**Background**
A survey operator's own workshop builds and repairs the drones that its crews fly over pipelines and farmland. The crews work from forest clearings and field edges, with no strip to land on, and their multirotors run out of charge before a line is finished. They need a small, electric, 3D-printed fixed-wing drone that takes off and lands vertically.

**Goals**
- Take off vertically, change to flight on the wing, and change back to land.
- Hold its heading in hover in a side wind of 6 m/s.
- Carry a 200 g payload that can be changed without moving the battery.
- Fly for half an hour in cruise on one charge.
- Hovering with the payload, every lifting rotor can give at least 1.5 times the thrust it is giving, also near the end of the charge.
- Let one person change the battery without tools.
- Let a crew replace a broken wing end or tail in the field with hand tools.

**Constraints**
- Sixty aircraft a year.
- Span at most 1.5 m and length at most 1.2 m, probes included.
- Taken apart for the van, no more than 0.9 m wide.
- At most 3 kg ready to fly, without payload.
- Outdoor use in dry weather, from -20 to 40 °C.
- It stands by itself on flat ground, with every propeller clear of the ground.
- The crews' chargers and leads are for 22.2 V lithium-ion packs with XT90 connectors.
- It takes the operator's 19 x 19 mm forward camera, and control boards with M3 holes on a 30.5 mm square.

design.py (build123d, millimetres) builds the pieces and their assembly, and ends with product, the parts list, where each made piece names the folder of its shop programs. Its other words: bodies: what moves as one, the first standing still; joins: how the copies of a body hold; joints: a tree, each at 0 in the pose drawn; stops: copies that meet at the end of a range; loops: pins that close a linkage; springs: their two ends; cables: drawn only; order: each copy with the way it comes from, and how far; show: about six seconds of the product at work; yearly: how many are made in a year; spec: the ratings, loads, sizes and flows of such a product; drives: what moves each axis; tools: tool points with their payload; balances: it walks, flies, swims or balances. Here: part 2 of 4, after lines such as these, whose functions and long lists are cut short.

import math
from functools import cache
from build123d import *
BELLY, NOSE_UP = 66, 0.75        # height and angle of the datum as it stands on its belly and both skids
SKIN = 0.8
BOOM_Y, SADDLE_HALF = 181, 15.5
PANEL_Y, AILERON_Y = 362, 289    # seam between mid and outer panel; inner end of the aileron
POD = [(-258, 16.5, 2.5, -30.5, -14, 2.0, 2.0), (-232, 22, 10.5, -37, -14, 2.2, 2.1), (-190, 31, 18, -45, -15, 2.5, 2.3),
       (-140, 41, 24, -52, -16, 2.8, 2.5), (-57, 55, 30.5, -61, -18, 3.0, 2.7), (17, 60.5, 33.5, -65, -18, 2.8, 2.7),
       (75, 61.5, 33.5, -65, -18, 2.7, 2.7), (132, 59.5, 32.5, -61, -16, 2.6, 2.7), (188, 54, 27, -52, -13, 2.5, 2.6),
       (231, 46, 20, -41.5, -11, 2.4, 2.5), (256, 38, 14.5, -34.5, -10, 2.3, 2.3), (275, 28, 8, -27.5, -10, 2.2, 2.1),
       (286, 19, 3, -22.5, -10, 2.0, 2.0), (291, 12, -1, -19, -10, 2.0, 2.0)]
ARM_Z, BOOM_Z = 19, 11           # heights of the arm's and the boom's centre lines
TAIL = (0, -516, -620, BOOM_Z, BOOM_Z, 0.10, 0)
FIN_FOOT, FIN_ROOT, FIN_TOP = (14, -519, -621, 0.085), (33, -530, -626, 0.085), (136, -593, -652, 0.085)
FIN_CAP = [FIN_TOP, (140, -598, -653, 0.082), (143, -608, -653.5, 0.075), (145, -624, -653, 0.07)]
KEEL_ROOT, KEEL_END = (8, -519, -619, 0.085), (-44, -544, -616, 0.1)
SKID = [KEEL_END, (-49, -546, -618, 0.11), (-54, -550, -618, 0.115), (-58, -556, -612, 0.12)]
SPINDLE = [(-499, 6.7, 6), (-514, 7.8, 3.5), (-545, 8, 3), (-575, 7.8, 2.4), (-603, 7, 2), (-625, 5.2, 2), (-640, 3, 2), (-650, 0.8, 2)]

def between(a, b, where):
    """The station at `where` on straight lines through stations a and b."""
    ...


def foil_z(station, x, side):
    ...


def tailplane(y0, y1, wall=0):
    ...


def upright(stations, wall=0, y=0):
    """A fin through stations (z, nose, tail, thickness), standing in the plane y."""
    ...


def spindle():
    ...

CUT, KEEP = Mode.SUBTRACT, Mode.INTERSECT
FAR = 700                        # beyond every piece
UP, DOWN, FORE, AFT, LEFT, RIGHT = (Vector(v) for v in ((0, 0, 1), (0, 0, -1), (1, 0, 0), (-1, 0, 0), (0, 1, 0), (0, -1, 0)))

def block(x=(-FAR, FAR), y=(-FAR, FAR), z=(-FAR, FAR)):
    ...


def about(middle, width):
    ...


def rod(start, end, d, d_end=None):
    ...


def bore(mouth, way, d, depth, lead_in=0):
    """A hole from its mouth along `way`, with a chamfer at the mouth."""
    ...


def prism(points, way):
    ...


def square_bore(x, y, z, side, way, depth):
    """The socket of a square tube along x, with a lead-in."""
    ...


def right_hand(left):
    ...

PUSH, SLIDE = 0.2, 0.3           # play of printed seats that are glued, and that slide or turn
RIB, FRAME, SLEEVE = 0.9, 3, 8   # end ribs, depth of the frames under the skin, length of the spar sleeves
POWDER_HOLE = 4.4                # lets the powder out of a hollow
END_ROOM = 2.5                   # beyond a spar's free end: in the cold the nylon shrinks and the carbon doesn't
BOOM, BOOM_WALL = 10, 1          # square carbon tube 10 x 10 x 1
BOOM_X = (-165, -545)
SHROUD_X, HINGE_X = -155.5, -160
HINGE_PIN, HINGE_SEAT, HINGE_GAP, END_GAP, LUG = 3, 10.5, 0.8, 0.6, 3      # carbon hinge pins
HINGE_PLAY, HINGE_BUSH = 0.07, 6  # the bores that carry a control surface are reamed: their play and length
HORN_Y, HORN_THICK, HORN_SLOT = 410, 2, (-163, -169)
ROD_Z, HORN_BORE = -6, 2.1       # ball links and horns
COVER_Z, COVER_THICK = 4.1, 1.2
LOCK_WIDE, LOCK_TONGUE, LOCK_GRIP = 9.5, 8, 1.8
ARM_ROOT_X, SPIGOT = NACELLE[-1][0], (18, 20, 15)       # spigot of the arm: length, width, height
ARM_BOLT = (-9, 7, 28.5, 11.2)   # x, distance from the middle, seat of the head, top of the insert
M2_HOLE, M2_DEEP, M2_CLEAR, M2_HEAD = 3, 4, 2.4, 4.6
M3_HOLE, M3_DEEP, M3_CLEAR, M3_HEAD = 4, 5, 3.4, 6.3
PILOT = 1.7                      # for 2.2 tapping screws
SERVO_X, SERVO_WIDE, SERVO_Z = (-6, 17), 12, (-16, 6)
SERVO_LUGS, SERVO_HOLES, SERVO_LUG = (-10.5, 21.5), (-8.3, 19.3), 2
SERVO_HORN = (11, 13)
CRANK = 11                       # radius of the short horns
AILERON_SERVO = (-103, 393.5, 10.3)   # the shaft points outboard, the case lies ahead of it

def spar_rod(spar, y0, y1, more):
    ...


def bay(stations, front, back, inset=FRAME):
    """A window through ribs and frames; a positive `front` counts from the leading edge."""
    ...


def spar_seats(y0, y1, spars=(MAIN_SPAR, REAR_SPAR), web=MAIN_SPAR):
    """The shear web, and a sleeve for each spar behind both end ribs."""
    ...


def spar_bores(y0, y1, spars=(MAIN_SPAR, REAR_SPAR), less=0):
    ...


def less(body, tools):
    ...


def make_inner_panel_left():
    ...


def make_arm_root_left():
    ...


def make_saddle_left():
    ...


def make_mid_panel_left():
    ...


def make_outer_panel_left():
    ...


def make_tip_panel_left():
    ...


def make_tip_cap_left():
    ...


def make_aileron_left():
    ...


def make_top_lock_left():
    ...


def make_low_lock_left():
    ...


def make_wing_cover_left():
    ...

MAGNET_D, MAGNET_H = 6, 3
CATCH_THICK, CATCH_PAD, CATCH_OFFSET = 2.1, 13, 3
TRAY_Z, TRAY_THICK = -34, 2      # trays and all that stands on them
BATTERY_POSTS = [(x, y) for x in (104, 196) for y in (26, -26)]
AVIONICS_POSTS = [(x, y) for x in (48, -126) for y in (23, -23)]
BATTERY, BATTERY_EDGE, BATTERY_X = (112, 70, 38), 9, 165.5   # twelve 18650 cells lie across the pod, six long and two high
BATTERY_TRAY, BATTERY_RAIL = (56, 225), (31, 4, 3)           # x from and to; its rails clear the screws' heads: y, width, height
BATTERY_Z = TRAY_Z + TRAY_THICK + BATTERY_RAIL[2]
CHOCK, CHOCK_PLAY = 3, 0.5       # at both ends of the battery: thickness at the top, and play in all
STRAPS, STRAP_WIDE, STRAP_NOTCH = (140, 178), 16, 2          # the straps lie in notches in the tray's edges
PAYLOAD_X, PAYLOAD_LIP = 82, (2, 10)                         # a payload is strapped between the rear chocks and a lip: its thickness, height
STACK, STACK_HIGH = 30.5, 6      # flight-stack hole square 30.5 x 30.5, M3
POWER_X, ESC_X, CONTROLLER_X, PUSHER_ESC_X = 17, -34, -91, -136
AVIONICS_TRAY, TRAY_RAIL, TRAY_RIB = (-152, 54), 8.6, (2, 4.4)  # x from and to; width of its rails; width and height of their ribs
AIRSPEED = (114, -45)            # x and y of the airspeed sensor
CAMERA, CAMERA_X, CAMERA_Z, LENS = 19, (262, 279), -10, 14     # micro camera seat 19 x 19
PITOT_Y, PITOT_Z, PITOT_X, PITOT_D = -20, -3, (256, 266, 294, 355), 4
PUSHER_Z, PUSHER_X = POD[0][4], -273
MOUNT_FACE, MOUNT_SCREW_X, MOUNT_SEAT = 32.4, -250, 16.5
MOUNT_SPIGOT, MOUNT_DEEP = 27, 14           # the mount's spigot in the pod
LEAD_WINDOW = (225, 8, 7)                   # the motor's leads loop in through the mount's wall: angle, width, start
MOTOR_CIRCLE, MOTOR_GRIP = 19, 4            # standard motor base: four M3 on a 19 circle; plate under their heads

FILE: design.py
def make_hatch_catch():
    """Its screw clamps it to the pod; the tongue, toward x, holds the hatch down, and is turned aside once the screw is eased."""
    with BuildPart() as piece:
        with BuildSketch():
            with Locations((CATCH_OFFSET, 0)):
                Ellipse(6, 7)
            Circle(M2_CLEAR / 2, mode=CUT)
        extrude(amount=CATCH_THICK)
    return piece.part


def motor_holes(turn=45):
    return [(MOTOR_CIRCLE / 2 * math.cos(a), MOTOR_CIRCLE / 2 * math.sin(a)) for a in (math.radians(turn + 90 * k) for k in range(4))]


def make_pusher_mount():
    """About the motor's axis: z runs forward from the face that the motor stands on."""
    long, plate = POD[0][0] - PUSHER_X, MOTOR_GRIP
    face, spigot, end, screw = MOUNT_FACE / 2, MOUNT_SPIGOT / 2, long + MOUNT_DEEP, MOUNT_SCREW_X - PUSHER_X
    with BuildPart() as piece:
        with BuildSketch(Plane.XZ):
            Polygon((5, 0), (face - 0.7, 0), (face, 0.7), (POD[0][1], long), (spigot, long), (spigot, end - 0.5), (spigot - 0.5, end),
                    (spigot - 1.1, end), (spigot - 1.1, long - 2), (face - 1.8, long - 4), (face - 1.8, plate), (5, plate), align=None)
        revolve(axis=Axis.Z)
        with BuildSketch(Plane.XY.offset(long)):         # bosses for the inserts
            with PolarLocations(10.5, 4, 45):
                Rectangle(4.6, 7.5)
        extrude(amount=MOUNT_DEEP - 1)
        with BuildSketch():
            with Locations(*motor_holes(0)):
                Circle(M3_CLEAR / 2)
        extrude(amount=plate, mode=CUT)
        with BuildSketch(Plane.XY.offset(LEAD_WINDOW[2])):
            with PolarLocations(face, 1, LEAD_WINDOW[0]):
                Rectangle(face, LEAD_WINDOW[1])
        extrude(amount=long - LEAD_WINDOW[2], mode=CUT)
        for k in range(4):
            way = Vector(1, 1, 0).normalized().rotate(Axis.Z, 90 * k)
            add(bore(UP * screw + way * 7, way, M3_HOLE, 8), mode=CUT)
    return piece.part


def make_battery_tray():
    """Chocks on its rails hold the battery both ways; the payload's bay lies behind them."""
    (x0, x1), (rail_y, rail_wide, rail_high) = BATTERY_TRAY, BATTERY_RAIL
    rear, front = (x for x, _ in BATTERY_POSTS[::2])
    seat, top = about(BATTERY_X, BATTERY[0] + CHOCK_PLAY), BATTERY_Z + BATTERY_EDGE
    with BuildPart() as piece:
        with BuildSketch(Plane.XY.offset(TRAY_Z)):
            with Locations(((x0 + x1) / 2, 0)):
                RectangleRounded(x1 - x0, BATTERY[1] + 2 * STRAP_NOTCH, 5)
            with Locations((AIRSPEED[0], AIRSPEED[1] + 2)):          # ear for the airspeed sensor
                RectangleRounded(24, 21, 2)
            for start, end in ((x0 + 5, rear - 6), (rear + 6, front - 6), (front + 6, x1 - 5)):
                with Locations(((start + end) / 2, 0)):
                    RectangleRounded(end - start, 2 * rail_y - rail_wide - 4, 4, mode=CUT)
            with Locations(*((x, y) for x in (PAYLOAD_X, *STRAPS) for y in about(0, BATTERY[1] + 2 * STRAP_NOTCH))):
                Rectangle(STRAP_WIDE + 1, 2 * STRAP_NOTCH, mode=CUT)
            with Locations(*BATTERY_POSTS):
                Circle(M3_CLEAR / 2, mode=CUT)
        extrude(amount=TRAY_THICK)
        with BuildSketch(Plane.XZ) as rail:
            Polygon((x0 + 1, TRAY_Z), (seat[1] + CHOCK, TRAY_Z), (seat[1] + CHOCK, top), (seat[0] - CHOCK, top),
                    (seat[0] - CHOCK, BATTERY_Z), (x0 + 1, BATTERY_Z), align=None)
            with Locations((BATTERY_X, BATTERY_Z + BATTERY[2] / 2)):
                RectangleRounded(seat[1] - seat[0], BATTERY[2], BATTERY_EDGE, mode=CUT)
        for y in (rail_y, -rail_y):
            extrude(rail.sketch.moved(Pos(0, y, 0)), rail_wide / 2, both=True)
        add(block((x0 + 1, x0 + 1 + PAYLOAD_LIP[0]), about(0, 2 * rail_y + rail_wide), (TRAY_Z, BATTERY_Z + PAYLOAD_LIP[1])))
    return piece.part


def stack_holes(x):
    return [(x + a * STACK / 2, b * STACK / 2) for a in (1, -1) for b in (1, -1)]


def make_avionics_tray():
    """A ladder with ribbed rails; it slides out forward through the battery hatch with all its boards."""
    posts = [p for x in (POWER_X, ESC_X, CONTROLLER_X) for p in stack_holes(x)]
    (x0, x1), floor = AVIONICS_TRAY, TRAY_Z + TRAY_THICK
    with BuildPart() as piece:
        with BuildSketch(Plane.XY.offset(TRAY_Z)):
            with Locations(((x0 + x1) / 2, 0)), GridLocations(0, STACK, 1, 2):
                Rectangle(x1 - x0, TRAY_RAIL)
            for x, y in AVIONICS_POSTS[::2]:
                with Locations((x, 0)):
                    RectangleRounded(12, 2 * y + 9, 4)
            with Locations((x0 + 5, 0), ((ESC_X + CONTROLLER_X) / 2, 0)):
                Rectangle(10, STACK)
            with Locations(*AVIONICS_POSTS):
                Circle(M3_CLEAR / 2, mode=CUT)
        extrude(amount=TRAY_THICK)
        with BuildSketch(Plane.XY.offset(floor)):
            with Locations(((x0 + x1) / 2, 0)), GridLocations(0, STACK, 1, 2):
                Rectangle(x1 - x0, TRAY_RIB[0])
        extrude(amount=TRAY_RIB[1])
        with BuildSketch(Plane.XY.offset(floor)):
            with Locations(*posts):
                Circle(M3_HOLE)
        extrude(amount=STACK_HIGH)
        add([bore((x, y, floor + STACK_HIGH), DOWN, M3_HOLE, M3_DEEP + 1) for x, y in posts], mode=CUT)
    return piece.part


POWER_BOARD, BOARD_THICK, BOARD_CORNER, BOARD_HOLE = (52, 50), 1.6, 3, 3.2
SOCKET_AT, SOCKET_PITCH, SOCKET_PIN, SOCKET_HOLE = 18, 11, 4.5, 4.8      # XT90 socket, ahead of the board's middle
# holes for the wires to the speed controllers and the flight controller: x, y, diameter
WIRE_HOLES = {"lift": (-21, 6.5, 3.75), "pusher": (-7, 19.5, 2.4), "controller": (-22, 21.5, 1.1)}
SENSE_HOLES, SENSE_HOLE = [(1.5, -14), (5.5, -14)], 0.6                  # the current sensor's signal and ground


def make_power_board():
    with BuildPart() as piece:
        with BuildSketch():
            RectangleRounded(*POWER_BOARD, BOARD_CORNER)
            with Locations(*stack_holes(0)):
                Circle(BOARD_HOLE / 2, mode=CUT)
            with Locations((SOCKET_AT, SOCKET_PITCH / 2), (SOCKET_AT, -SOCKET_PITCH / 2)):
                Circle(SOCKET_HOLE / 2, mode=CUT)
            for x, y, d in WIRE_HOLES.values():
                with Locations((x, y), (x, -y)):
                    Circle(d / 2, mode=CUT)
            with Locations(*SENSE_HOLES):
                Circle(SENSE_HOLE / 2, mode=CUT)
        extrude(amount=BOARD_THICK)
    return piece.part


# ---------------------------------------------------------------- front arms, drawn about the arm's centre line
ARM_WIDE, ARM_HIGH, ARM_CHAMFER = 21, 20, 4
FLANGE_X, FLANGE_D = (ARM_ROOT_X, 8), 31
COLLAR_X, COLLAR_D = (10, 28), 33
COLLAR_WALL, COLLAR_NOTCH = 1.2, (18, 5, 1.2)       # it is hollow from behind; notches in its band: x, length, width
ARM_TUBE = (-17, 44)             # carbon core of the arm
TILT_SERVO_X, TILT_X, TILT_RANGE = 92, 127, 105
TILT_SERVO_Y = -2.2              # its shaft points inboard
TILT_SCREWS = (-9.8, SERVO_HOLES[1])            # the rear one stands out in its lug's slot, behind the groove for the lead
# the servo's lead slides in along a groove, and its coupling passes a tunnel into the arm
TILT_LEAD_Y, TILT_GROOVE, TILT_TUNNEL = 6.9, (1.6, 4.6), (4.6, 11.1)
KEEL_X, NECK_X, NECK_TOP, TONGUE_R = 69, 106, 9, 9
CHEEK, CHEEK_R, CAP_WIDE = (11.2, 15.2), 9.5, 21
PLATE, PLATE_D = (14, 22), 27    # the cradle's motor plate, from the pivot
PIVOT_BEARING = (3, 8, 4, 9.5, 0.9)             # flanged ball bearing F693ZZ
BEARING_SEAT = 7.95              # reamed for a press; the flanges and the axle keep the bearings in
SPACER, SPACER_BORE = (4.5, 3.2, 22), 4.6       # the axle clamps the inner rings on a steel spacer, glued in a drilled bore
BEARING_Y = SPACER[2] / 2
LEAD_Z, LEAD_WIDE = -9.6, 7.2    # the motor's leads run under servo and pivot
LEAD_WAY = [(67, -4), (78, -4), (82, -7.1), (114, -7.1), (114, -12.2), (75.5, -12.2), (67, -5)]
ARM_POCKETS, ARM_HOLLOW = ((10, 37), (44, 78.6)), (18.4, 15.6, 2.4)      # round the core, and ahead of it; width, height, chamfer
BLISTER = (97.5, 29, 15.4)       # over the servo's foot: x, length, height
FLUTES, FLUTE_D = (-4.2, 0, 4.2), 2.6
STOP_NOSE = 13.5                 # stops the cradle just below level, from the pivot
LINK = TILT_X - TILT_SERVO_X     # ball link, eye to eye
CRANK_WAY = Vector(-math.sin(math.radians(TILT_RANGE / 2)), 0, -math.cos(math.radians(TILT_RANGE / 2)))
BALL_D, BALL_HIGH = 4.8, 5


def across(x):
    return Plane((x, 0, 0), x_dir=LEFT, z_dir=FORE)


def octagon(wide, high, c):
    w, h = wide / 2, high / 2
    return [(w, h - c), (w - c, h), (c - w, h), (-w, h - c), (-w, c - h), (c - w, -h), (w - c, -h), (w, c - h)]


def arm_section(play=0):
    return octagon(ARM_WIDE + play, ARM_HIGH + play, ARM_CHAMFER)


def make_arm_flange():
    """A ring on the arm's spigot, between its shoulder and the arm root."""
    (x0, x1), (_, wide, high) = FLANGE_X, SPIGOT
    with BuildPart() as piece:
        with BuildSketch(across(x0)):
            Circle(FLANGE_D / 2)
        extrude(amount=x1 - x0)
        chamfer(piece.edges().group_by(Axis.X)[-1], 1.2)
        with BuildSketch(across(x0)):
            RectangleRounded(wide + PUSH, high + PUSH, 3)
        extrude(amount=x1 - x0, mode=CUT)
        chamfer(piece.faces().sort_by(Axis.X)[-1].inner_wires()[0].edges(), 0.4)
    return piece.part


def make_arm_collar():
    """A ring that is glued on the arm, ahead of the flange."""
    (x0, x1), r, (notch_x, long, wide) = COLLAR_X, COLLAR_D / 2, COLLAR_NOTCH
    with BuildPart() as piece:
        with BuildSketch():
            Polygon((x0, r - 3 - COLLAR_WALL), (x0, r - 3), (x0 + 2, r - 1), (x0 + 3, r), (x1 - 5, r), (x1 - 4.5, r - 0.7),
                    (x1 - 4, r), (x1 - 2, r), (x1, r - 2.5), (x1, 0), (x1 - 5.5, 0), (x1 - 5.5, r - 0.4 - COLLAR_WALL),
                    (x0 + 3.5, r - 0.4 - COLLAR_WALL), align=None)
        revolve(axis=Axis.X)
        with BuildSketch(across(x0)):
            Polygon(*arm_section(PUSH), align=None)
        extrude(amount=x1 - x0, dir=FORE, mode=CUT)
        with BuildSketch(across(notch_x - long / 2)):
            with PolarLocations(r, 12):
                Rectangle(0.8, wide)
        extrude(amount=long, dir=FORE, mode=CUT)
    return piece.part


@cache
def make_arm_left():
    """Its spigot enters the arm root, and the two arm bolts pass through it."""
    x0, side = FLANGE_X[1], ARM_WIDE / 2
    (long, wide, high), (bolt_x, bolt_y) = SPIGOT, ARM_BOLT[:2]
    servo = lambda span, more: (TILT_SERVO_X + span[0] - more, TILT_SERVO_X + span[1] + more)
    case = servo(SERVO_X, 0.15)
    with BuildPart() as piece:
        with BuildSketch(across(x0)):
            RectangleRounded(wide, high, 2.9)
        extrude(amount=x0 - ARM_ROOT_X + long, dir=AFT)
        chamfer(piece.edges().group_by(Axis.X)[0], 0.5)
        with BuildSketch(across(x0)):
            Polygon(*arm_section(), align=None)
        extrude(amount=NECK_X + 7 - x0, dir=FORE)
        with BuildSketch(Plane.XZ):      # tongue, with its stop
            with Locations((TILT_X, 0)):
                Circle(TONGUE_R)
            Polygon((NECK_X, NECK_TOP), (NECK_X, -TONGUE_R), (TILT_X + STOP_NOSE, -TONGUE_R), (TILT_X + STOP_NOSE, -5),
                    (TILT_X, 0), (TILT_X, NECK_TOP), align=None)
        extrude(amount=side, both=True)
        add(block((NECK_X, FAR), z=(NECK_TOP, FAR)), mode=CUT)
        with BuildSketch(Plane((BLISTER[0], 0, 0), x_dir=FORE, z_dir=LEFT)):
            RectangleRounded(*BLISTER[1:], 2.5)
        extrude(amount=TILT_SERVO_Y - SERVO_Z[0] + 1.4)
        with BuildSketch(across(KEEL_X)):                                                     # keel over the lead
            Polygon((6, -9), (4, -13.5), (-4, -13.5), (-6, -9), align=None)
        extrude(amount=NECK_X + 7 - KEEL_X, dir=FORE)
        add(square_bore(ARM_TUBE[0], 0, 0, BOOM + PUSH, 1, ARM_TUBE[1] - ARM_TUBE[0] + 1), mode=CUT)
        for start, end in ARM_POCKETS:
            with BuildSketch(across(start)):
                Polygon(*octagon(*ARM_HOLLOW), align=None)
            extrude(amount=end - start, dir=FORE, mode=CUT)
        for y in (bolt_y, -bolt_y):      # the bolts pass on both sides of the core
            add(bore((bolt_x, y, -high), UP, M3_CLEAR, 2 * high), mode=CUT)
        add(block(about(bolt_x, M3_CLEAR), (-bolt_y, bolt_y), about(0, BOOM + PUSH)), mode=CUT)
        for span, top in (((x0, NECK_X), ARM_HIGH / 2), ((NECK_X, TILT_X), NECK_TOP)):        # seam along its back and its tongue
            add(block(span, about(0, 1), (top - 0.6, FAR)), mode=CUT)
        for y in FLUTES:
            add(rod((x0, y, -ARM_HIGH / 2 - 0.3), (KEEL_X - 1, y, -ARM_HIGH / 2 - 0.3), FLUTE_D), mode=CUT)
        add(prism([(x, -LEAD_WIDE / 2, z) for x, z in LEAD_WAY], LEFT * LEAD_WIDE), mode=CUT)
        add(block((ARM_POCKETS[1][1] - 1, case[0]), about(TILT_LEAD_Y, TILT_TUNNEL[0]), about(0, TILT_TUNNEL[1])), mode=CUT)
        add(block((case[0] - TILT_GROOVE[0], case[0]), (-FAR, TILT_LEAD_Y), about(0, TILT_GROOVE[1])), mode=CUT)
        add(block(case, (-FAR, TILT_SERVO_Y - SERVO_Z[0] + 0.2), about(0, SERVO_WIDE + SLIDE)), mode=CUT)
        add(block(servo((TILT_SCREWS[0] - 2.2, SERVO_LUGS[1]), 0.2), (-FAR, TILT_SERVO_Y), about(0, SERVO_WIDE + SLIDE)), mode=CUT)
        add([bore((TILT_SERVO_X + x, TILT_SERVO_Y, 0), LEFT, PILOT, 5.5) for x in TILT_SCREWS], mode=CUT)
        hub = rod((TILT_X, -5, 0), (TILT_X, 5, 0), 7)                                         # the lead's loop swings round it
        add(less(block((TILT_X - 11, FAR), about(0, LEAD_WIDE)), [hub, block((-FAR, TILT_X), z=(0, FAR))]), mode=CUT)
        add(block((NECK_X + 7, TILT_X), about(0, LEAD_WIDE), (-FAR, -7.2)), mode=CUT)
        add(rod((TILT_X, -20, 0), (TILT_X, 20, 0), SPACER_BORE), mode=CUT)
    return piece.part


@cache
def make_cradle_left():
    """About the pivot, with the motor's axis along x."""
    wide, flange, lip = PIVOT_BEARING[2:]
    pin = CRANK_WAY * CRANK
    with BuildPart() as piece:
        with BuildSketch(across(PLATE[0])):
            Circle(PLATE_D / 2)
            Rectangle(2 * CHEEK[1], 16)
        extrude(amount=PLATE[1] - PLATE[0])
        for y in (CHEEK[0], -CHEEK[1]):
            with BuildSketch(Plane((0, y, 0), x_dir=FORE, z_dir=LEFT)):
                Circle(CHEEK_R)
                Polygon((0, CHEEK_R), (0, -CHEEK_R), (PLATE[0], -8), (PLATE[0], 8), align=None)
                if y < 0:
                    with Locations((pin.X, -pin.Z)):
                        Circle(3.4)
            extrude(amount=CHEEK[1] - CHEEK[0], dir=LEFT)
        add(rod((0, CHEEK[1], 0), (0, CAP_WIDE, 0), 2 * CHEEK_R - 0.4, 2 * CHEEK_R - 1.6))     # guard round the axle's nut
        add([rod((0, -CHEEK[1], 0), (0, CHEEK[1], 0), BEARING_SEAT), bore((0, CHEEK[1], 0), LEFT, flange + 2.5, 10)], mode=CUT)
        add([bore(way * (BEARING_Y + wide - lip), way, flange + SLIDE, 2) for way in (LEFT, RIGHT)], mode=CUT)
        add(bore(pin + RIGHT * CHEEK[1], LEFT, M2_HOLE, CHEEK[1] - CHEEK[0]), mode=CUT)
        for y, z in motor_holes():
            add([bore((PLATE[0], y, z), FORE, M3_CLEAR, 10), bore((PLATE[0], y, z), FORE, M3_HEAD, PLATE[1] - PLATE[0] - MOTOR_GRIP)], mode=CUT)
        add([bore((PLATE[0], 0, 0), FORE, 8, 10), block(PLATE, about(0, LEAD_WIDE), (-FAR, 0))], mode=CUT)      # the shaft's end; the leads
        y, z = motor_holes()[-1]
        add(block((PLATE[0], PLATE[1] - MOTOR_GRIP), (-y, y), about(z, M3_HEAD)), mode=CUT)
    return piece.part


# ---------------------------------------------------------------- rear motor clamps, about the boom's centre line
LIFT_X, CLAMP_D, SEAT_HIGH, CAP_HIGH, CLAMP_GAP = -328, 28, 8, 8.5, 0.5
BOOM_SLOT = (LIFT_X + 34, 16, 6.4)              # for the motor's leads: x, length, width


def boom_clamp(high):
    """One half of a split clamp: the motor's four screws draw both halves onto the boom."""
    with BuildPart() as piece:
        with BuildSketch(Plane.XY.offset(CLAMP_GAP)):
            Circle(CLAMP_D / 2)
            with Locations(*motor_holes()):
                Circle(M3_CLEAR / 2, mode=CUT)
        extrude(amount=high - CLAMP_GAP)
        chamfer(piece.faces().sort_by(Axis.Z)[-1].outer_wire().edges(), 0.8)
        add(block(y=about(0, BOOM + SLIDE), z=(0, BOOM / 2)), mode=CUT)
        add([block(about(x, M3_CLEAR), (0, y), (0, BOOM / 2)) for x, y in motor_holes()], mode=CUT)
    return piece.part


def make_motor_seat():
    return boom_clamp(SEAT_HIGH)


def make_clamp_cap():
    return boom_clamp(CAP_HIGH)


# ---------------------------------------------------------------- tail
TAIL_Y, SOCKET_SEAM = 145, -590
TAIL_SPAR, TAIL_SPAR_END = (-531, BOOM_Z, 4), 171
BOOM_SCREW, BOOM_SCREW_BORE = (-507, 6.6), 2.2           # crosses socket and boom: x, seats above and below the middle
TAIL_LEAD_WAY = (8.4, 8.2)       # lets the elevator lead's plug through: side of the channel, height of its port
TAIL_SHROUD, ELEVATOR_X = -583, -586
ELEVATOR_PIN_END = BOOM_Y + 7    # the pin runs through both spindles, so that a drift takes it out
ELEVATOR_R = foil_z(TAIL, ELEVATOR_X, 1) - BOOM_Z - 0.1
TAIL_SCREW, TAIL_TONGUE, TAIL_SEAT = (-566, 151.5), (10, 11.5, 4), BOOM_Z + 3.4
ELEVATOR_SERVO = (-563, 134, 10)     # it stands upright, its case ahead of the shaft
ELEVATOR_LEAD_X, ELEVATOR_NOTCH = -552, (7, 1.6)         # its lead slides in through a notch beside the case: length, depth
ELEVATOR_BALL = Vector(ELEVATOR_SERVO[0] - LINK, ELEVATOR_SERVO[1] - CRANK, ELEVATOR_SERVO[2] + SERVO_HORN[1] + BALL_HIGH / 2)
ELEVATOR_HORN_Y, ELEVATOR_SLOT = ELEVATOR_BALL.Y - BALL_HIGH / 2 - M2_DEEP, (-594.5, -601.5)
FIN_ROD, FIN_ROD_D = (Vector(-564, 0, 16), Vector(-601, 0, 102)), 4
SKID_SCREWS, SKID_SEAT = (-563, -580), KEEL_END[0] - 6
SKID_POCKETS = ((-556.2, 6.5, 3.8), (-571.5, 9, 4.6), (-592, 16, 3.2))       # x, length, width
SOCKET_BORE, SOCKET_HOLLOW = 12, (-570, -600, -634)      # bore of the spindle: from, where it narrows, to
TAIL_BAYS = ((-537, -559), (4, -526.5))                  # windows in the tailplane's ribs
ELEVATOR_KEY, FIN_KEY = (-597, 8, 2.8), (-618, 16, 2.4)  # x, length, thickness
FIN_DRAINS, SOCKET_DRAINS = (-554, -587), (-552, -524.5)        # x of the openings that let the powder out


def tail_pin(y0, y1, d):
    return rod((ELEVATOR_X, y0, BOOM_Z), (ELEVATOR_X, y1, BOOM_Z), d)


def tail_cove(y0, y1, wall=0):
    return tail_pin(y0, y1, 2 * (ELEVATOR_R + 0.6 + wall)) + block((TAIL_SHROUD + wall, -FAR), (y0, y1))


def tail_tongue(play=0):
    long, wide, high = TAIL_TONGUE
    return block(about(TAIL_SCREW[0], long + play), (TAIL_Y - 1, TAIL_Y + wide + play), about(BOOM_Z, high + play))


def tail_windows(y0, y1):
    return [bay([(y0, *TAIL[1:]), (y1, *TAIL[1:])], *span, 2) for span in TAIL_BAYS]


def tailplane_half(solid=()):
    solid = [*spar_seats(0, TAIL_Y, [TAIL_SPAR], TAIL_SPAR), block(y=about(TAIL_Y / 2, SKIN)), tail_cove(-2, TAIL_Y + 2, SKIN), *solid]
    with BuildPart() as piece:
        add(tailplane(0, TAIL_Y))
        add(less(tailplane(RIB, TAIL_Y - RIB, SKIN), solid), mode=CUT)
        add(tail_windows(-1, TAIL_Y + 1), mode=CUT)
        add(tail_cove(-1, TAIL_Y + 1), mode=CUT)
        add(tail_tongue())
        add(bore((*TAIL_SCREW, 0), UP, M2_HOLE, 20), mode=CUT)
        add(spar_bores(0, TAIL_Y, [TAIL_SPAR]), mode=CUT)
    return piece.part


def make_tailplane_left():
    x, y, z = ELEVATOR_SERVO
    lugs = (x + SERVO_LUGS[0], x + SERVO_LUGS[1])
    with BuildPart() as piece:
        add(tailplane_half([block((lugs[0] - 1.4, lugs[1] + 1.4), about(y, SERVO_WIDE + 3))]))
        for end, edge in zip(lugs, SERVO_X):             # shelves for the servo's lugs
            add(block((end, x + edge), about(y, 7), (z - 5.5, z)))
        add(block((x + SERVO_X[0] - 0.15, x + SERVO_X[1] + 0.15), about(y, SERVO_WIDE + SLIDE)), mode=CUT)
        add(block((lugs[0] - 0.2, lugs[1] + 0.2), about(y, SERVO_WIDE + SLIDE), (z, FAR)), mode=CUT)
        add(block(about(ELEVATOR_LEAD_X, ELEVATOR_NOTCH[0]), (y, y + SERVO_WIDE / 2 + ELEVATOR_NOTCH[1]), (z, FAR)), mode=CUT)
        add([bore((x + hole, y, z), DOWN, PILOT, 8) for hole in SERVO_HOLES], mode=CUT)
    return piece.part


def make_tailplane_right():
    with BuildPart() as piece:
        add(tailplane_half().mirror(Plane.XZ))
        with BuildSketch(Plane((ELEVATOR_X + 2, 0, BOOM_Z), x_dir=FORE, z_dir=RIGHT)):    # middle hinge lug
            SlotOverall(9.4, 5.4)
        extrude(amount=LUG)
        add(tail_pin(-10, 10, HINGE_PIN + SLIDE), mode=CUT)
    return piece.part


def elevator_key(play=0):
    x, long, thick = ELEVATOR_KEY
    return block(about(x, long + play), (-0.5, 4), about(BOOM_Z, thick + play))


def elevator_half(solid=()):
    y1 = TAIL_Y - END_GAP
    room = (tailplane(RIB, y1 - RIB, SKIN) & block((-FAR, ELEVATOR_X - 1))) + tail_pin(RIB, y1 - RIB, 2 * (ELEVATOR_R - SKIN - 0.1))
    bushes = [block((ELEVATOR_X - 4.4, FAR), (-1, LUG + HINGE_BUSH)), block((ELEVATOR_X - 2.6, FAR), (y1 - HINGE_BUSH, TAIL_Y))]
    with BuildPart() as piece:
        add(tailplane(0, y1))
        add(block((-FAR, ELEVATOR_X)), mode=KEEP)
        add(tail_pin(0, y1, 2 * ELEVATOR_R))
        add(less(room, [*bushes, *solid]), mode=CUT)
        add(tail_pin(-1, TAIL_Y, HINGE_PIN + HINGE_PLAY), mode=CUT)
        add(tail_pin(-1, y1 - HINGE_BUSH, HINGE_PIN + SLIDE), mode=CUT)
        add(bore((ELEVATOR_X - 5.2, y1, BOOM_Z), RIGHT, POWDER_HOLE, RIB + 0.5), mode=CUT)
    return piece.part


def make_elevator_left():
    slot = about(ELEVATOR_HORN_Y + HORN_THICK / 2, HORN_THICK + PUSH)
    with BuildPart() as piece:
        add(elevator_half([block((ELEVATOR_SLOT[1] - 1.2, ELEVATOR_SLOT[0] + 1.1), (slot[0] - 1.4, slot[1] + 1.4))]))
        add(block((ELEVATOR_SLOT[0] + 0.1, ELEVATOR_SLOT[1] - 0.1), slot), mode=CUT)
        add([elevator_key(PUSH), block((ELEVATOR_X - 3.4, FAR), (-1, END_GAP))], mode=CUT)
    return piece.part

def make_elevator_right():
    with BuildPart() as piece:
        add(elevator_half().mirror(Plane.XZ))
        add(elevator_key())
        add(block((ELEVATOR_X - 3.4, FAR), (-LUG - END_GAP, 1)), mode=CUT)
    return piece.part


def make_elevator_horn():
    # lies in XY about the ball's screw, with y down the horn
    front, back = (x - ELEVATOR_BALL.X for x in ELEVATOR_SLOT)
    top, under = ELEVATOR_BALL.Z - foil_z(TAIL, ELEVATOR_SLOT[0] + 2, 1), ELEVATOR_BALL.Z - foil_z(TAIL, ELEVATOR_SLOT[1], -1)
    with BuildPart() as piece:
        with BuildSketch():
            Polygon((front, under), (back, under), (back, 0), (front, 0), (front + 2, top - 0.1), (front, top - 0.1), align=None)
        extrude(amount=HORN_THICK, dir=UP)
        Cylinder(3.6, M2_DEEP, align=(Align.CENTER, Align.CENTER, Align.MIN))
        Hole(M2_HOLE / 2)
    return piece.part


def fin_rod(play=0, y=0):
    return rod(*(p + LEFT * y for p in FIN_ROD), FIN_ROD_D + play)


@cache
def tail_socket():
    """Spindle, fin foot, keel and the tailplane's end piece, hollow and open at the seam."""
    seat = block((BOOM_X[1] - 0.01, FAR), about(BOOM_Y, 14), about(BOOM_Z, 14))
    solid = [seat, rod(*(p + LEFT * BOOM_Y for p in FIN_ROD), 10), block(about(TAIL_SCREW[0], 13), (0, TAIL_Y + 13.5)),
             tail_pin(0, TAIL_Y + 13.5, 5.6), spar_rod(TAIL_SPAR, 0, BOOM_Y, 2.2),
             *(block(about(x, 7), z=(-FAR, KEEL_END[0] + 7)) for x in SKID_SCREWS)]
    rooms = [tailplane(TAIL_Y + RIB, BOOM_Y - 7.4, SKIN), upright([between(KEEL_ROOT, KEEL_END, z) for z in (3.5, KEEL_END[0] + 1)], SKIN, BOOM_Y),
             upright([between(FIN_FOOT, FIN_ROOT, z) for z in (18.5, FIN_ROOT[0] - 1)], SKIN, BOOM_Y)]
    with BuildPart() as piece:
        add(spindle())
        add(upright([FIN_FOOT, FIN_ROOT], y=BOOM_Y))
        add(upright([KEEL_ROOT, KEEL_END], y=BOOM_Y))
        add(tailplane(TAIL_Y, BOOM_Y - 2))
        for room in rooms:
            add(less(room, solid), mode=CUT)
        add(block(about(SOCKET_DRAINS[0], 18), about(BOOM_Y, 4), about(FIN_ROOT[0], 4)), mode=CUT)
        front, middle, end = ((x, BOOM_Y, BOOM_Z) for x in SOCKET_HOLLOW)
        add([rod(front, middle, SOCKET_BORE), rod(middle, end, SOCKET_BORE, 5)], mode=CUT)
    return piece.part


@cache
def make_tail_socket_left():
    (x, y), (channel, port), cross = TAIL_SCREW, TAIL_LEAD_WAY, Vector(BOOM_SCREW[0], BOOM_Y, BOOM_Z)
    with BuildPart() as piece:
        add(tail_socket())
        add(block((SOCKET_SEAM, FAR)), mode=KEEP)
        add(square_bore(SPINDLE[0][0], BOOM_Y, BOOM_Z, BOOM + PUSH, -1, SPINDLE[0][0] - BOOM_X[1]), mode=CUT)
        add(block((BOOM_X[1] + 1, BOOM_X[1] - 12), about(BOOM_Y, channel), about(BOOM_Z, channel)), mode=CUT)
        add(block((BOOM_X[1] - 2, BOOM_X[1] - 12), (BOOM_Y - 11, BOOM_Y), about(BOOM_Z, port)), mode=CUT)
        for way, room in ((UP, M2_HEAD), (DOWN, 2 * M2_HEAD)):
            add([bore(cross, way, M2_CLEAR, 10), bore(cross + way * BOOM_SCREW[1], way, room, 3)], mode=CUT)
        add([tail_windows(TAIL_Y - 1, TAIL_Y + 2)[0], bore((SOCKET_DRAINS[1], TAIL_Y, BOOM_Z), LEFT, POWDER_HOLE, RIB + 0.5)], mode=CUT)
        add(spar_bores(TAIL_Y, TAIL_SPAR_END + END_ROOM, [TAIL_SPAR], SLIDE - PUSH), mode=CUT)
        add([tail_tongue(PUSH), tail_pin(TAIL_Y - 1, BOOM_Y, HINGE_PIN + HINGE_PLAY), fin_rod(PUSH, BOOM_Y)], mode=CUT)
        add(tail_pin(TAIL_Y + HINGE_BUSH, ELEVATOR_PIN_END + 2, HINGE_PIN + PUSH), mode=CUT)
        add([bore((x, y, 0), UP, M2_CLEAR, 20), bore((x, y, TAIL_SEAT), UP, M2_HEAD, 5)], mode=CUT)
        add([bore((screw, BOOM_Y, KEEL_END[0]), UP, M2_HOLE, M2_DEEP + 1.5) for screw in SKID_SCREWS], mode=CUT)
    return piece.part


@cache
def make_tail_cone_left():
    with BuildPart() as piece:
        add(tail_socket())
        add(block((-FAR, SOCKET_SEAM)), mode=KEEP)
        add(rod((SOCKET_SEAM - 3, BOOM_Y, BOOM_Z), (SOCKET_SEAM, BOOM_Y, BOOM_Z), SOCKET_BORE + 0.6))
        add(rod((SOCKET_SEAM, BOOM_Y, BOOM_Z), (SOCKET_SEAM + 8, BOOM_Y, BOOM_Z), SOCKET_BORE - PUSH))      # spigot
        add(rod((SOCKET_SEAM - 4, BOOM_Y, BOOM_Z), (SOCKET_SEAM + 9, BOOM_Y, BOOM_Z), SOCKET_BORE - 2.2), mode=CUT)
        add(tail_pin(TAIL_Y, ELEVATOR_PIN_END, HINGE_PIN + 1), mode=CUT)
    return piece.part


def fin_key(play=0):
    x, long, thick = FIN_KEY
    return block(about(x, long + play), about(0, thick + play), (FIN_TOP[0] - 3.5, FIN_TOP[0] + 0.5))


def make_fin():
    low, top = FIN_ROD
    with BuildPart() as piece:
        add(upright([FIN_ROOT, FIN_TOP]))
        room = upright([between(FIN_ROOT, FIN_TOP, z) for z in (FIN_ROOT[0] + RIB, FIN_TOP[0] - RIB)], SKIN)
        sleeve = [(low, 3.5), (low, -3.5), (top + UP * 2, -4), (top + UP * 2, 3)]
        add(less(room, [prism([(p.X + dx, -10, p.Z) for p, dx in sleeve], LEFT * 20)]), mode=CUT)
        add([fin_rod(PUSH), fin_key(PUSH)], mode=CUT)
        add([block(about(x, 14), about(0, 3.4), about(FIN_ROOT[0], 4)) for x in FIN_DRAINS], mode=CUT)
    return piece.part


def make_fin_cap():
    with BuildPart() as piece:
        add(upright(FIN_CAP))
        add(fin_key())
    return piece.part


def make_skid():
    with BuildPart() as piece:
        add(upright(SKID))
        with BuildSketch(Plane.XY.offset(KEEL_END[0])):
            for x, long, wide in SKID_POCKETS:
                with Locations((x, 0)):
                    SlotOverall(long, wide)
        extrude(amount=-11, mode=CUT)
        for x in SKID_SCREWS:
            add([bore((x, 0, KEEL_END[0]), DOWN, M2_CLEAR, 20), bore((x, 0, SKID_SEAT), DOWN, M2_HEAD - 0.2, 20)], mode=CUT)
    return piece.part


# ---------------------------------------------------------------- right-hand pieces
def make_inner_panel_right():
    return right_hand(make_inner_panel_left())


def make_arm_root_right():
    return right_hand(make_arm_root_left())


def make_saddle_right():
    return right_hand(make_saddle_left())


def make_mid_panel_right():
    return right_hand(make_mid_panel_left())


def make_outer_panel_right():
    return right_hand(make_outer_panel_left())


def make_tip_panel_right():
    return right_hand(make_tip_panel_left())


def make_tip_cap_right():
    return right_hand(make_tip_cap_left())


def make_aileron_right():
    return right_hand(make_aileron_left())


def make_top_lock_right():
    return right_hand(make_top_lock_left())


def make_low_lock_right():
    return right_hand(make_low_lock_left())


def make_wing_cover_right():
    return right_hand(make_wing_cover_left())


def make_arm_right():
    return right_hand(make_arm_left())


def make_cradle_right():
    return right_hand(make_cradle_left())


def make_tail_socket_right():
    return right_hand(make_tail_socket_left())


def make_tail_cone_right():
    return right_hand(make_tail_cone_left())


# ---------------------------------------------------------------- bought parts
MOTOR_BASE, LIFT_MOTOR, PUSHER_MOTOR = 4, (33, 19), (35, 30)    # bell: diameter, and height of its top over the base's face
HUB_BOSS, SHAFT_D, SHAFT_LONG = 2.5, 5, 17                      # propeller shaft M5
PROP_D, PROP_PITCH, PROP_HUB, PROP_RISE = 178, 152, 7, 4.5      # 7 x 6 inch
# blade: share of the radius, chord, thickness
BLADE = [(0.055, 7, 3.2), (0.15, 10, 2.2), (0.3, 15, 1.7), (0.5, 16.5, 1.4), (0.7, 14.5, 1.1), (0.88, 10, 0.9), (1, 4, 0.6)]
# the pusher's blades fold: radius and height of their pins, thickness and width of their roots
FOLD_AT, FOLD_ROOT, FOLD_PIN, FOLD_PLAY = (14, 4.25), (5.5, 6), 2, 0.06
ESC, CONTROLLER, GROMMET = (44, 42, 1.6), (54, 36, 1.6), (6, 4)     # grommet: diameter, height
HEAT_SINK = (40, 21, 9)                                             # under the lift speed controller
PLUG, PLUG_GRIP = (10.5, 21.5, 16), 12
SERVO_PLUG, SIGNAL_PLUG = (2.5, 7.8, 14, 6), (4, 3.6, 7, 3)     # length, width, height, depth in the socket
MOTOR_WIRE, SERVO_WIRE, SIGNAL_LEAD = 2.3, 1.3, 2               # 18 and 22 AWG in silicone, and a lead of four cores
BULLET, COUPLING = (4.6, 20), (22, 10.5, 4)                     # mated: a sleeved 3.5 bullet connector, and a servo extension's plug and socket
SIGNAL_COUPLING = (14, 8, 4.4)                                  # mated plug and socket of four pins
SERVO_SOCKET, SIGNAL_SOCKET = (20.5, 10, 8), (6, 15, 5)
VIDEO_SOCKET, VIDEO_PLUG, VIDEO_PORT = (6, 7, 5), (4, 5.2, 7, 3), (CONTROLLER_X - 23, -12)     # 9 V; it fits no other socket
SERVO_WAYS, SIGNAL_WAYS = [(x, 0) for x in (7.62, 2.54, -2.54, -7.62)], [(0, y) for y in (-4.5, 0, 4.5)]
SERVO_SOCKETS = [(CONTROLLER_X, 13), (CONTROLLER_X, -13)]
SIGNAL_SOCKETS, ESC_PORT = [(CONTROLLER_X + 23, 0), (CONTROLLER_X - 23, 0)], (ESC_X - 18.5, 0)
# plugs on the flight controller: each side's tilt and aileron servo, and the elevator servo or the pusher's signal; the sensors and the radio
HEADERS = [(x + SERVO_WAYS[k][0], y) for x, y in SERVO_SOCKETS for k in (0, 2, 3)]
PORTS = [(x, y) for x, _ in SIGNAL_SOCKETS for _, y in SIGNAL_WAYS]


def turned(*profile):
    """A solid of revolution about z from (radius, z) corners."""
    with BuildPart() as piece:
        with BuildSketch(Plane.XZ):
            Polygon(*profile, align=None)
        revolve(axis=Axis.Z)
    return piece.part


def make_button_screw(d, long):
    head, high, key = 1.9 * d, 0.55 * d, 2
    with BuildPart() as piece:
        add(turned((0, -long), (0.38 * d, -long), (d / 2, 0.12 * d - long), (d / 2, 0), (head / 2, 0),
                   (head / 2, 0.15 * high), (0.45 * head, 0.45 * high), (0.24 * head, high), (0, high)))
        with BuildSketch(Plane.XY.offset(high)):
            RegularPolygon(key / 2, 6, major_radius=False)
        extrude(amount=-0.6 * high, mode=CUT)
    return piece.part


def make_pan_screw(d, long, head, high, point=0.24):
    with BuildPart() as piece:
        add(turned((0, -long), (max(d / 2 - point, 0.2), -long), (d / 2, point - long), (d / 2, 0), (head / 2, 0),
                   (head / 2, 0.45 * high), (0.32 * head, high), (0, high)))
        with BuildSketch(Plane.XY.offset(high)):
            Rectangle(d, 0.5)
            Rectangle(0.5, d)
        extrude(amount=-0.6 * high, mode=CUT)
    return piece.part


def make_insert(d, long):
    return turned((d / 2, 0), (d / 2, -long), (d / 2 + 0.5, -long), (d / 2 + 0.5, 0))


def make_lock_nut(d, flats, hexagon, high):
    with BuildPart() as piece:
        with BuildSketch():
            RegularPolygon(flats / 2, 6, major_radius=False)
        extrude(amount=hexagon)
        add(rod((0, 0, hexagon), (0, 0, high), 0.94 * flats, 0.8 * flats))
        Hole(d / 2)
    return piece.part


def make_magnet():
    return turned((0, 0), (MAGNET_D / 2, 0), (MAGNET_D / 2, MAGNET_H), (0, MAGNET_H))


def make_tube(d, wall, long):
    """Carbon tube or rod along z; the bore is 0.1 over its nominal size, as telescoping tubes are sold."""
    with BuildPart() as piece:
        with BuildSketch():
            Circle(d / 2)
            if wall:
                Circle(d / 2 - wall + 0.05, mode=CUT)
        extrude(amount=long)
    return piece.part


def make_square_tube(x0, x1, slot=None, screw=None):
    with BuildPart() as piece:
        with BuildSketch(across(x0)):
            RectangleRounded(BOOM, BOOM, 0.5)
            Rectangle(BOOM - 2 * BOOM_WALL, BOOM - 2 * BOOM_WALL, mode=CUT)
        extrude(amount=x1 - x0)
        if slot:                         # the motor's leads enter through the top wall
            with BuildSketch(Plane((slot[0], 0, 0))):
                SlotOverall(*slot[1:])
            extrude(amount=BOOM, mode=CUT)
        if screw:
            add(bore((screw, 0, -BOOM), UP, BOOM_SCREW_BORE, 2 * BOOM), mode=CUT)
    return piece.part


def make_slot_grommet():
    """It keeps the leads off the carbon's edge; z = 0 is the boom's top face."""
    _, long, wide = BOOM_SLOT
    with BuildPart() as piece:
        for z, high, lip in ((0, 0.5, 1.6), (-BOOM_WALL, BOOM_WALL, 0), (-BOOM_WALL - 0.5, 0.5, 1)):
            with BuildSketch(Plane.XY.offset(z)):
                SlotOverall(long + lip, wide + lip)
                SlotOverall(long - 1.2, wide - 1.2, mode=CUT)
            extrude(amount=high)
    return piece.part


def make_stator(d, top):
    """Base, bearing tube and the twelve wound teeth of an outrunner."""
    with BuildPart() as piece:
        with BuildSketch():
            Circle(13)
            with Locations(*motor_holes()):
                Circle(1.5, mode=CUT)
        extrude(amount=MOTOR_BASE)
        add(rod((0, 0, MOTOR_BASE), (0, 0, top - 2.7), 11))
        with BuildSketch(Plane.XY.offset(MOTOR_BASE + 2)):
            Circle(d / 2 - 2.5)
            with PolarLocations(d / 2 - 4.5, 12):
                Rectangle(8, 1.2, mode=CUT)
        extrude(amount=top - MOTOR_BASE - 5.5)
        add([rod((0, 0, 0), (0, 0, top), 4.06), rod((0, 0, 0), (0, 0, 1.5), 7)], mode=CUT)
    return piece.part


def make_bell(d, top):
    """Magnet ring, spoked top and shaft."""
    r, tip = d / 2, top + SHAFT_LONG
    with BuildPart() as piece:
        add(turned((0, 0.4), (3, 0.4), (3, 1.4), (2, 1.4), (2, top - 2.6), (r - 2.2, top - 2.6), (r - 2.2, MOTOR_BASE + 0.5), (r, MOTOR_BASE + 0.5),
                   (r, top - 4), (r - 0.4, top - 3.6), (r, top - 3.2), (r, top - 1.5), (r - 1.5, top), (6, top), (6, top + HUB_BOSS),
                   (SHAFT_D / 2, top + HUB_BOSS), (SHAFT_D / 2, tip - 0.5), (SHAFT_D / 2 - 0.5, tip), (0, tip)))
        with BuildSketch(Plane.XY.offset(top)):
            Circle(r - 3)
            Circle(7, mode=CUT)
            with PolarLocations(r / 2, 6):
                Rectangle(r, 2.6, mode=CUT)
        extrude(amount=-3, mode=CUT)
    return piece.part


def blade_sections(rows, rise):
    """Of a blade along x, with its middle on z = 0 at the root and `rise` higher at the tip."""
    sections = []
    for share, chord, thick in rows:
        r = share * PROP_D / 2
        angle = min(math.degrees(math.atan(PROP_PITCH / (2 * math.pi * r))), 30)
        plane = Plane((r, 0, rise * share ** 2), x_dir=RIGHT.rotate(Axis.X, -angle), z_dir=FORE)
        sections.append(Wire([Edge.make_ellipse(chord / 2, thick / 2, plane)]))
    return sections


@cache
def make_propeller_cw():
    """Two blades that push air toward -z when they turn clockwise about z."""
    blade = Solid.make_loft(blade_sections(BLADE, PROP_RISE)).moved(Pos(0, 0, PROP_HUB / 2))
    with BuildPart() as piece:
        Cylinder(6.5, PROP_HUB, align=(Align.CENTER, Align.CENTER, Align.MIN))
        add([blade, blade.rotate(Axis.Z, 180)])
        add(rod((0, 0, -1), (0, 0, 10), SHAFT_D + 0.05), mode=CUT)
    return piece.part


@cache
def make_propeller_ccw():
    return right_hand(make_propeller_cw())


def make_pusher_hub():
    """A yoke along x; each blade stops on its fork's floor when it is open, and on the fork's end when it is folded."""
    (x, z), (thick, wide) = FOLD_AT, FOLD_ROOT
    reach = thick / 2 + FOLD_PLAY
    with BuildPart() as piece:
        Cylinder(6.5, PROP_HUB, align=(Align.CENTER, Align.CENTER, Align.MIN))
        add(block(about(0, 2 * x + 8), about(0, wide + 3.4), (0, PROP_HUB)))
        for side in (1, -1):
            add(block((side * (x - reach), side * FAR), about(0, wide + 2 * FOLD_PLAY), (z - reach, FAR)), mode=CUT)
            add(rod((side * x, -wide / 2 - 1, z), (side * x, wide / 2 + 1, z), FOLD_PIN))
        add(rod((0, 0, -1), (0, 0, 10), SHAFT_D + 0.05), mode=CUT)
    return piece.part


def make_pusher_blade():
    """Along x from its pin; it pushes air toward -z when it turns anticlockwise about z."""
    thick, wide = FOLD_ROOT
    blade = Solid.make_loft(blade_sections([(0.21, 5.6, 3), *BLADE[2:]], 0))
    with BuildPart() as piece:
        add(blade.mirror(Plane.XZ).moved(Pos(-FOLD_AT[0], 0, 0)))
        with BuildSketch(Plane.XZ):
            with Locations((2.5, 0)):
                SlotOverall(thick + 5, thick)
            Circle((FOLD_PIN + FOLD_PLAY) / 2, mode=CUT)
        extrude(amount=wide / 2, both=True)
    return piece.part


def make_servo_case():
    with BuildPart() as piece:
        add(block(SERVO_X, about(0, SERVO_WIDE), SERVO_Z))
        add(block(SERVO_LUGS, about(0, SERVO_WIDE), (0, SERVO_LUG)))
        add([rod((0, 0, 0), (0, 0, 9.5), 11.5), rod((7, 0, 0), (7, 0, 9), 5.5)])
        add([rod((x, 0, -1), (x, 0, 3), 2.3) for x in SERVO_HOLES], mode=CUT)
        add([block((x, 2 * x), about(0, 2.3), (-1, 3)) for x in SERVO_HOLES], mode=CUT)        # the lugs' holes are open slots
        add([rod((0, 0, 4), (0, 0, 10), 4.86), rod((0, 0, 2.9), (0, 0, 4.1), 7.2)], mode=CUT)
    return piece.part


def make_servo_output(arm):
    """Splined shaft with its horn, along x and tapped M2, and the horn's screw."""
    with BuildPart() as piece:
        add(turned((0, 3), (3.5, 3), (3.5, 4), (2.4, 4), (2.4, 9.7), (3.5, 9.7),
                   (3.5, SERVO_HORN[1]), (2, SERVO_HORN[1]), (1.6, SERVO_HORN[1] + 1), (0, SERVO_HORN[1] + 1)))
        with BuildSketch(Plane.XY.offset(SERVO_HORN[0])):
            Polygon((0, 3), (0, -3), (arm, -2.4), (arm, 2.4), align=None)
            with Locations((arm, 0)):
                Circle(2.4)
                Circle(1, mode=CUT)
        extrude(amount=SERVO_HORN[1] - SERVO_HORN[0], dir=UP)
    return piece.part


def make_link_ball():
    with BuildPart() as piece:
        Sphere(BALL_D / 2)
        add([rod((0, 0, side * 1.7), (0, 0, side * BALL_HIGH / 2), 3.2, 3.6) for side in (1, -1)])
        Hole(1.05)
    return piece.part


def make_ball_link(long, twist=0):
    """Two eyes on a threaded rod along x; the far eye is turned by `twist`."""
    with BuildPart() as piece:
        add(rod((3, 0, 0), (long - 3, 0, 0), 2))
        for x, way, turn in ((0, 1, 0), (long, -1, twist)):
            axis = UP.rotate(Axis.X, turn)
            add(rod(FORE * x - axis * 1.1, FORE * x + axis * 1.1, 6.8))
            add(rod((x + way * 3, 0, 0), (x + way * 11, 0, 0), 2.1, 3.4))
            with Locations(Plane((x, 0, 0), z_dir=axis)):
                Sphere(BALL_D / 2 + 0.03, mode=CUT)
    return piece.part


def make_pivot_outer():
    _, d, wide, flange, lip = PIVOT_BEARING
    return turned((2.35, 0.4), (3.45, 0.4), (3.45, 0), (d / 2, 0), (d / 2, wide - lip), (flange / 2, wide - lip), (flange / 2, wide), (3.45, wide),
                  (3.45, wide - 0.4), (2.35, wide - 0.4), (2.35, 2.5), (2.75, 2.5), (2.75, 1.5), (2.35, 1.5))


def make_pivot_inner():
    d, _, wide, _, _ = PIVOT_BEARING
    return turned((d / 2, 0), (2.3, 0), (2.3, 1.53), (2.72, 1.53), (2.72, 2.47), (2.3, 2.47), (2.3, wide), (d / 2, wide))


def make_pivot_spacer():
    d, hole, long = SPACER
    return turned((hole / 2, -long / 2), (d / 2, -long / 2), (d / 2, long / 2), (hole / 2, long / 2))


def make_module(long, wide, high, edge=1):
    """A sleeved or cased unit that stands on z = 0."""
    with BuildPart() as piece:
        Box(long, wide, high, align=(Align.CENTER, Align.CENTER, Align.MIN))
        fillet(piece.edges().filter_by(Axis.X), edge)
    return piece.part


def plug_body(size, tight=0):
    """It stands on z = 0; one corner is cut off as a key."""
    x, y = size[0] / 2, (size[1] - tight) / 2
    return prism([(x, y - 0.8, 0), (x - 0.8, y, 0), (-x, y, 0), (-x, -y, 0), (x, -y, 0)], UP * size[2])


def make_plug(size, wide, thick):
    """The lead runs down through it to the contacts."""
    with BuildPart() as piece:
        add(plug_body(size))
        add(block(about(0, thick + 0.1), about(0, wide + 0.1)), mode=CUT)
    return piece.part


def make_bullet():
    d, long = BULLET
    return turned((MOTOR_WIRE / 2, -long / 2), (d / 2 - 0.6, -long / 2), (d / 2, 3 - long / 2), (d / 2, long / 2 - 3),
                  (d / 2 - 0.6, long / 2), (MOTOR_WIRE / 2, long / 2))


def make_coupling():
    """Along z, with its three contacts along x."""
    long, wide, thick = COUPLING
    with BuildPart() as piece:
        add(block(about(0, wide), about(0, thick), (-long / 2, long / 2 - 4.5)))
        add(block(about(0, SERVO_PLUG[1]), about(0, SERVO_PLUG[0]), (0, long / 2)))
        with GridLocations(2.54, 0, 3, 1):
            Hole(SERVO_WIRE / 2)
    return piece.part


def make_signal_coupling():
    """Along z."""
    long, wide, thick = SIGNAL_COUPLING
    with BuildPart() as piece:
        add(block(about(0, wide), about(0, thick), (-long / 2, long / 2 - 4)))
        add(block(about(0, wide - 1.6), about(0, thick - 1), (0, long / 2)))
        Hole(SIGNAL_LEAD / 2)
    return piece.part


def make_socket(size, plug, ways):
    with BuildPart() as piece:
        Box(*size, align=(Align.CENTER, Align.CENTER, Align.MIN))
        add([Pos(x, y, size[2] - plug[3]) * plug_body(plug, 0.04) for x, y in ways], mode=CUT)
    return piece.part


def make_stack_board(size, parts):
    """A board on the flight-stack holes; parts: x, y, length, width, height."""
    long, wide, thick = size
    with BuildPart() as piece:
        with BuildSketch():
            RectangleRounded(long, wide, 2)
            with Locations(*stack_holes(0)):
                Circle(BOARD_HOLE / 2, mode=CUT)
        extrude(amount=thick)
        add([block(about(x, a), about(y, b), (thick, thick + high)) for x, y, a, b, high in parts])
    return piece.part


def make_lift_speed_controller():
    """Its heat sink hangs between the tray's rails."""
    long, wide, high = HEAT_SINK
    board = make_stack_board(ESC, [(-4, 0, 16, 24, 2.5), (0, 11, 20, 6, 2), (0, -11, 20, 6, 2)])
    with BuildPart() as piece:
        add(board)
        add(block(about(0, long), about(0, wide), (-1.5, 0)))
        with BuildSketch():
            with GridLocations(0, (wide - 1) / 5, 1, 6):
                Rectangle(long, 1)
        extrude(amount=-high)
    return piece.part


def make_flight_controller():
    # the four silicone grommets that it is sold with are drawn as part of it
    d, high = GROMMET
    parts = [(0, 0, 14, 14, 2), (14, 0, 7, 7, 4), (-13, 0, 7, 7, 4), (23, 9.5, 5, 3.5, 5), (23, -9.5, 5, 3.5, 5)]
    board = make_stack_board(CONTROLLER, parts).moved(Pos(0, 0, (high - CONTROLLER[2]) / 2))
    with BuildPart() as piece:
        add(board)
        with BuildSketch():
            with Locations(*stack_holes(0)):
                Circle(d / 2)
                Circle(BOARD_HOLE / 2, mode=CUT)
        extrude(amount=high)
    return piece.part


def make_power_socket():
    """XT90, upright, with its two pins in the board."""
    long, wide, high = PLUG
    with BuildPart() as piece:
        add(block(about(0, long), about(0, wide), (0, high)))
        add(block(about(0, long - 2), about(0, wide - 2), (5, high)), mode=CUT)
        add(block((long / 2 - 3, long / 2), (wide / 2 - 3, wide / 2), (5, high)))            # key
        add([rod((0, y, -3.5), (0, y, 13), SOCKET_PIN) for y in about(0, SOCKET_PITCH)])
    return piece.part


def make_power_plug():
    long, wide, high = PLUG
    with BuildPart() as piece:
        add(block(about(0, long), about(0, wide), (high, high + PLUG_GRIP)))
        add(block(about(0, long - 2.1), about(0, wide - 2.1), (5.2, high)))
        add(block((long / 2 - 3.05, long), (wide / 2 - 3.05, wide), (0, high)), mode=CUT)
        add([rod((0, y, 0), (0, y, 13.2), SOCKET_PIN - 0.03) for y in about(0, SOCKET_PITCH)], mode=CUT)
    return piece.part


def make_battery():
    with BuildPart() as piece:
        Box(*BATTERY, align=(Align.CENTER, Align.CENTER, Align.MIN))
        fillet(piece.edges().filter_by(Axis.Y), BATTERY_EDGE)
        fillet(piece.faces().filter_by(Axis.Y).edges(), 2.5)
    return piece.part


def make_strap(top):
    """Closed round the tray and round what stands `top` high on its rails."""
    low = TRAY_Z - BATTERY_Z
    with BuildPart() as piece:
        with BuildSketch(Plane((0, 0, (low + top) / 2), x_dir=LEFT, z_dir=FORE)):
            RectangleRounded(BATTERY[1] + 2, top - low + 2, 1)
            Rectangle(BATTERY[1], top - low, mode=CUT)
        extrude(amount=STRAP_WIDE / 2, both=True)
    return piece.part


def make_camera():
    x0, x1 = CAMERA_X
    with BuildPart() as piece:
        add(block((x0, x1), about(0, CAMERA), about(0, CAMERA)))
        add(rod((x1, 0, 0), (POD[-1][0] - 0.5, 0, 0), LENS))
        add(rod((POD[-1][0] - 2, 0, 0), (POD[-1][0], 0, 0), 6, 11.5), mode=CUT)
    return piece.part


def make_pitot():
    """One nipple leads to the mouth, the other to the static holes."""
    back, shoulder, _, tip = PITOT_X
    root, static = back + 5, tip - 24
    with BuildPart() as piece:
        add(turned((0, root), (3, root), (3, shoulder), (PITOT_D / 2, shoulder), (PITOT_D / 2, tip - 2), (1.1, tip), (0, tip)))
        add([rod((x, 0, back), (x, 0, root), 2) for x in about(0, 3)])
        add([rod((x, 0, back), (x, 0, root + 2), 1) for x in about(0, 3)], mode=CUT)
        add([rod((0.3, 0, root + 1), (0.3, 0, tip), 1.5), rod((-1.2, 0, root + 1), (-1.2, 0, static + 1), 0.7)], mode=CUT)
        add(rod((-1.2, -3, static), (-1.2, 3, static), 0.6), mode=CUT)
    return piece.part


def make_airspeed_sensor():
    with BuildPart() as piece:
        add(make_module(22, 16, 9))
        add([rod((11, y, 6), (16, y, 6), 2.4) for y in (2.5, -2.5)])
    return piece.part


# ---------------------------------------------------------------- places
SIDES = {"left": 1, "right": -1}
DATUM = Pos(0, 0, BELLY) * Rot(0, -NOSE_UP, 0)


def flip(v, s):
    return Vector(Vector(v).X, s * Vector(v).Y, Vector(v).Z)


def place(at, z=UP, x=None, s=1):
    """A part's origin at a point of the airframe; s = -1 takes the place on the right side."""
    return DATUM * Plane(flip(at, s), x_dir=None if x is None else flip(x, s), z_dir=flip(z, s)).location


def pair(at, z=UP, x=None):
    return [place(at, z, x, s) for s in (1, -1)]


def aim(way):
    """A direction of the airframe as it stands."""
    return [round(c, 5) for c in Vector(way).rotate(Axis.Y, -NOSE_UP)]


def point(at, s=1):
    return [round(c, 3) for c in Vector(aim(flip(at, s))) + UP * BELLY]


def mirrored(spots):
    return [(flip(at, s), flip(way, s)) for s in (1, -1) for at, way in spots]


ARM = Vector(0, BOOM_Y, ARM_Z)
PIVOT, TILT_SHAFT = ARM + FORE * TILT_X, ARM + Vector(TILT_SERVO_X, TILT_SERVO_Y, 0)
FRONT_MOTOR, CLAMP = PIVOT + FORE * PLATE[1], Vector(LIFT_X, BOOM_Y, BOOM_Z)
REAR_MOTOR, PUSHER = CLAMP + UP * SEAT_HIGH, Vector(PUSHER_X, 0, PUSHER_Z)
LIFT_HUB, PUSHER_HUB = LIFT_MOTOR[1] + HUB_BOSS, PUSHER_MOTOR[1] + HUB_BOSS
SERVO_BALL = ARM + FORE * TILT_SERVO_X + CRANK_WAY * CRANK + RIGHT * (CHEEK[1] + BALL_HIGH / 2)
CRADLE_BALL = SERVO_BALL + FORE * LINK
ELEVATOR_CRANK_BALL = ELEVATOR_BALL + FORE * LINK
AILERON_ARM = AILERON_SERVO[2] - ROD_Z
HORN_HOLE = Vector(HINGE_X, HORN_Y, ROD_Z)
AILERON_BALL = HORN_HOLE + RIGHT * (HORN_THICK + BALL_HIGH) / 2
AILERON_CRANK_BALL = Vector(AILERON_SERVO[0], AILERON_SERVO[1] + SERVO_HORN[1] + BALL_HIGH / 2, ROD_Z)
AILERON_LINK = AILERON_CRANK_BALL - AILERON_BALL
BLADE_PIN = PUSHER + AFT * (PUSHER_HUB + FOLD_AT[1]) + LEFT * FOLD_AT[0]
BOOM_CROSS = Vector(BOOM_SCREW[0], BOOM_Y, BOOM_Z)
STACK_Z = TRAY_Z + TRAY_THICK + STACK_HIGH
SOCKET = Vector(POWER_X + SOCKET_AT, 0, STACK_Z + BOARD_THICK)
CONTROLLER_Z, ESC_Z = STACK_Z + (GROMMET[1] + CONTROLLER[2]) / 2, STACK_Z + ESC[2]
HEADER_Z, PORT_Z, ESC_PORT_Z = CONTROLLER_Z + SERVO_SOCKET[2], CONTROLLER_Z + SIGNAL_SOCKET[2], ESC_Z + SIGNAL_SOCKET[2]
BAY_UNIT = Vector(-80, 462, COVER_Z + COVER_THICK)
LOCK_Y = PANEL_Y - LOCK_WIDE / 2
# The ends of the straight run on which a lead has its connectors, and the step from wire to wire there
# Front, rear and pusher motor unplug under the rear hatch, the outer wing's two leads at its seam, tilt and elevator servos beside their seats.
FRONT_BREAK, REAR_BREAK = ((-56, 38, -2), (-90, 41, -2), UP * 5.6), ((-76, 31, -8), (-110, 32, -8), UP * 5.6)
PUSHER_BREAK = ((-168, 0, -28), (-202, 0, -28), LEFT * 5.6)
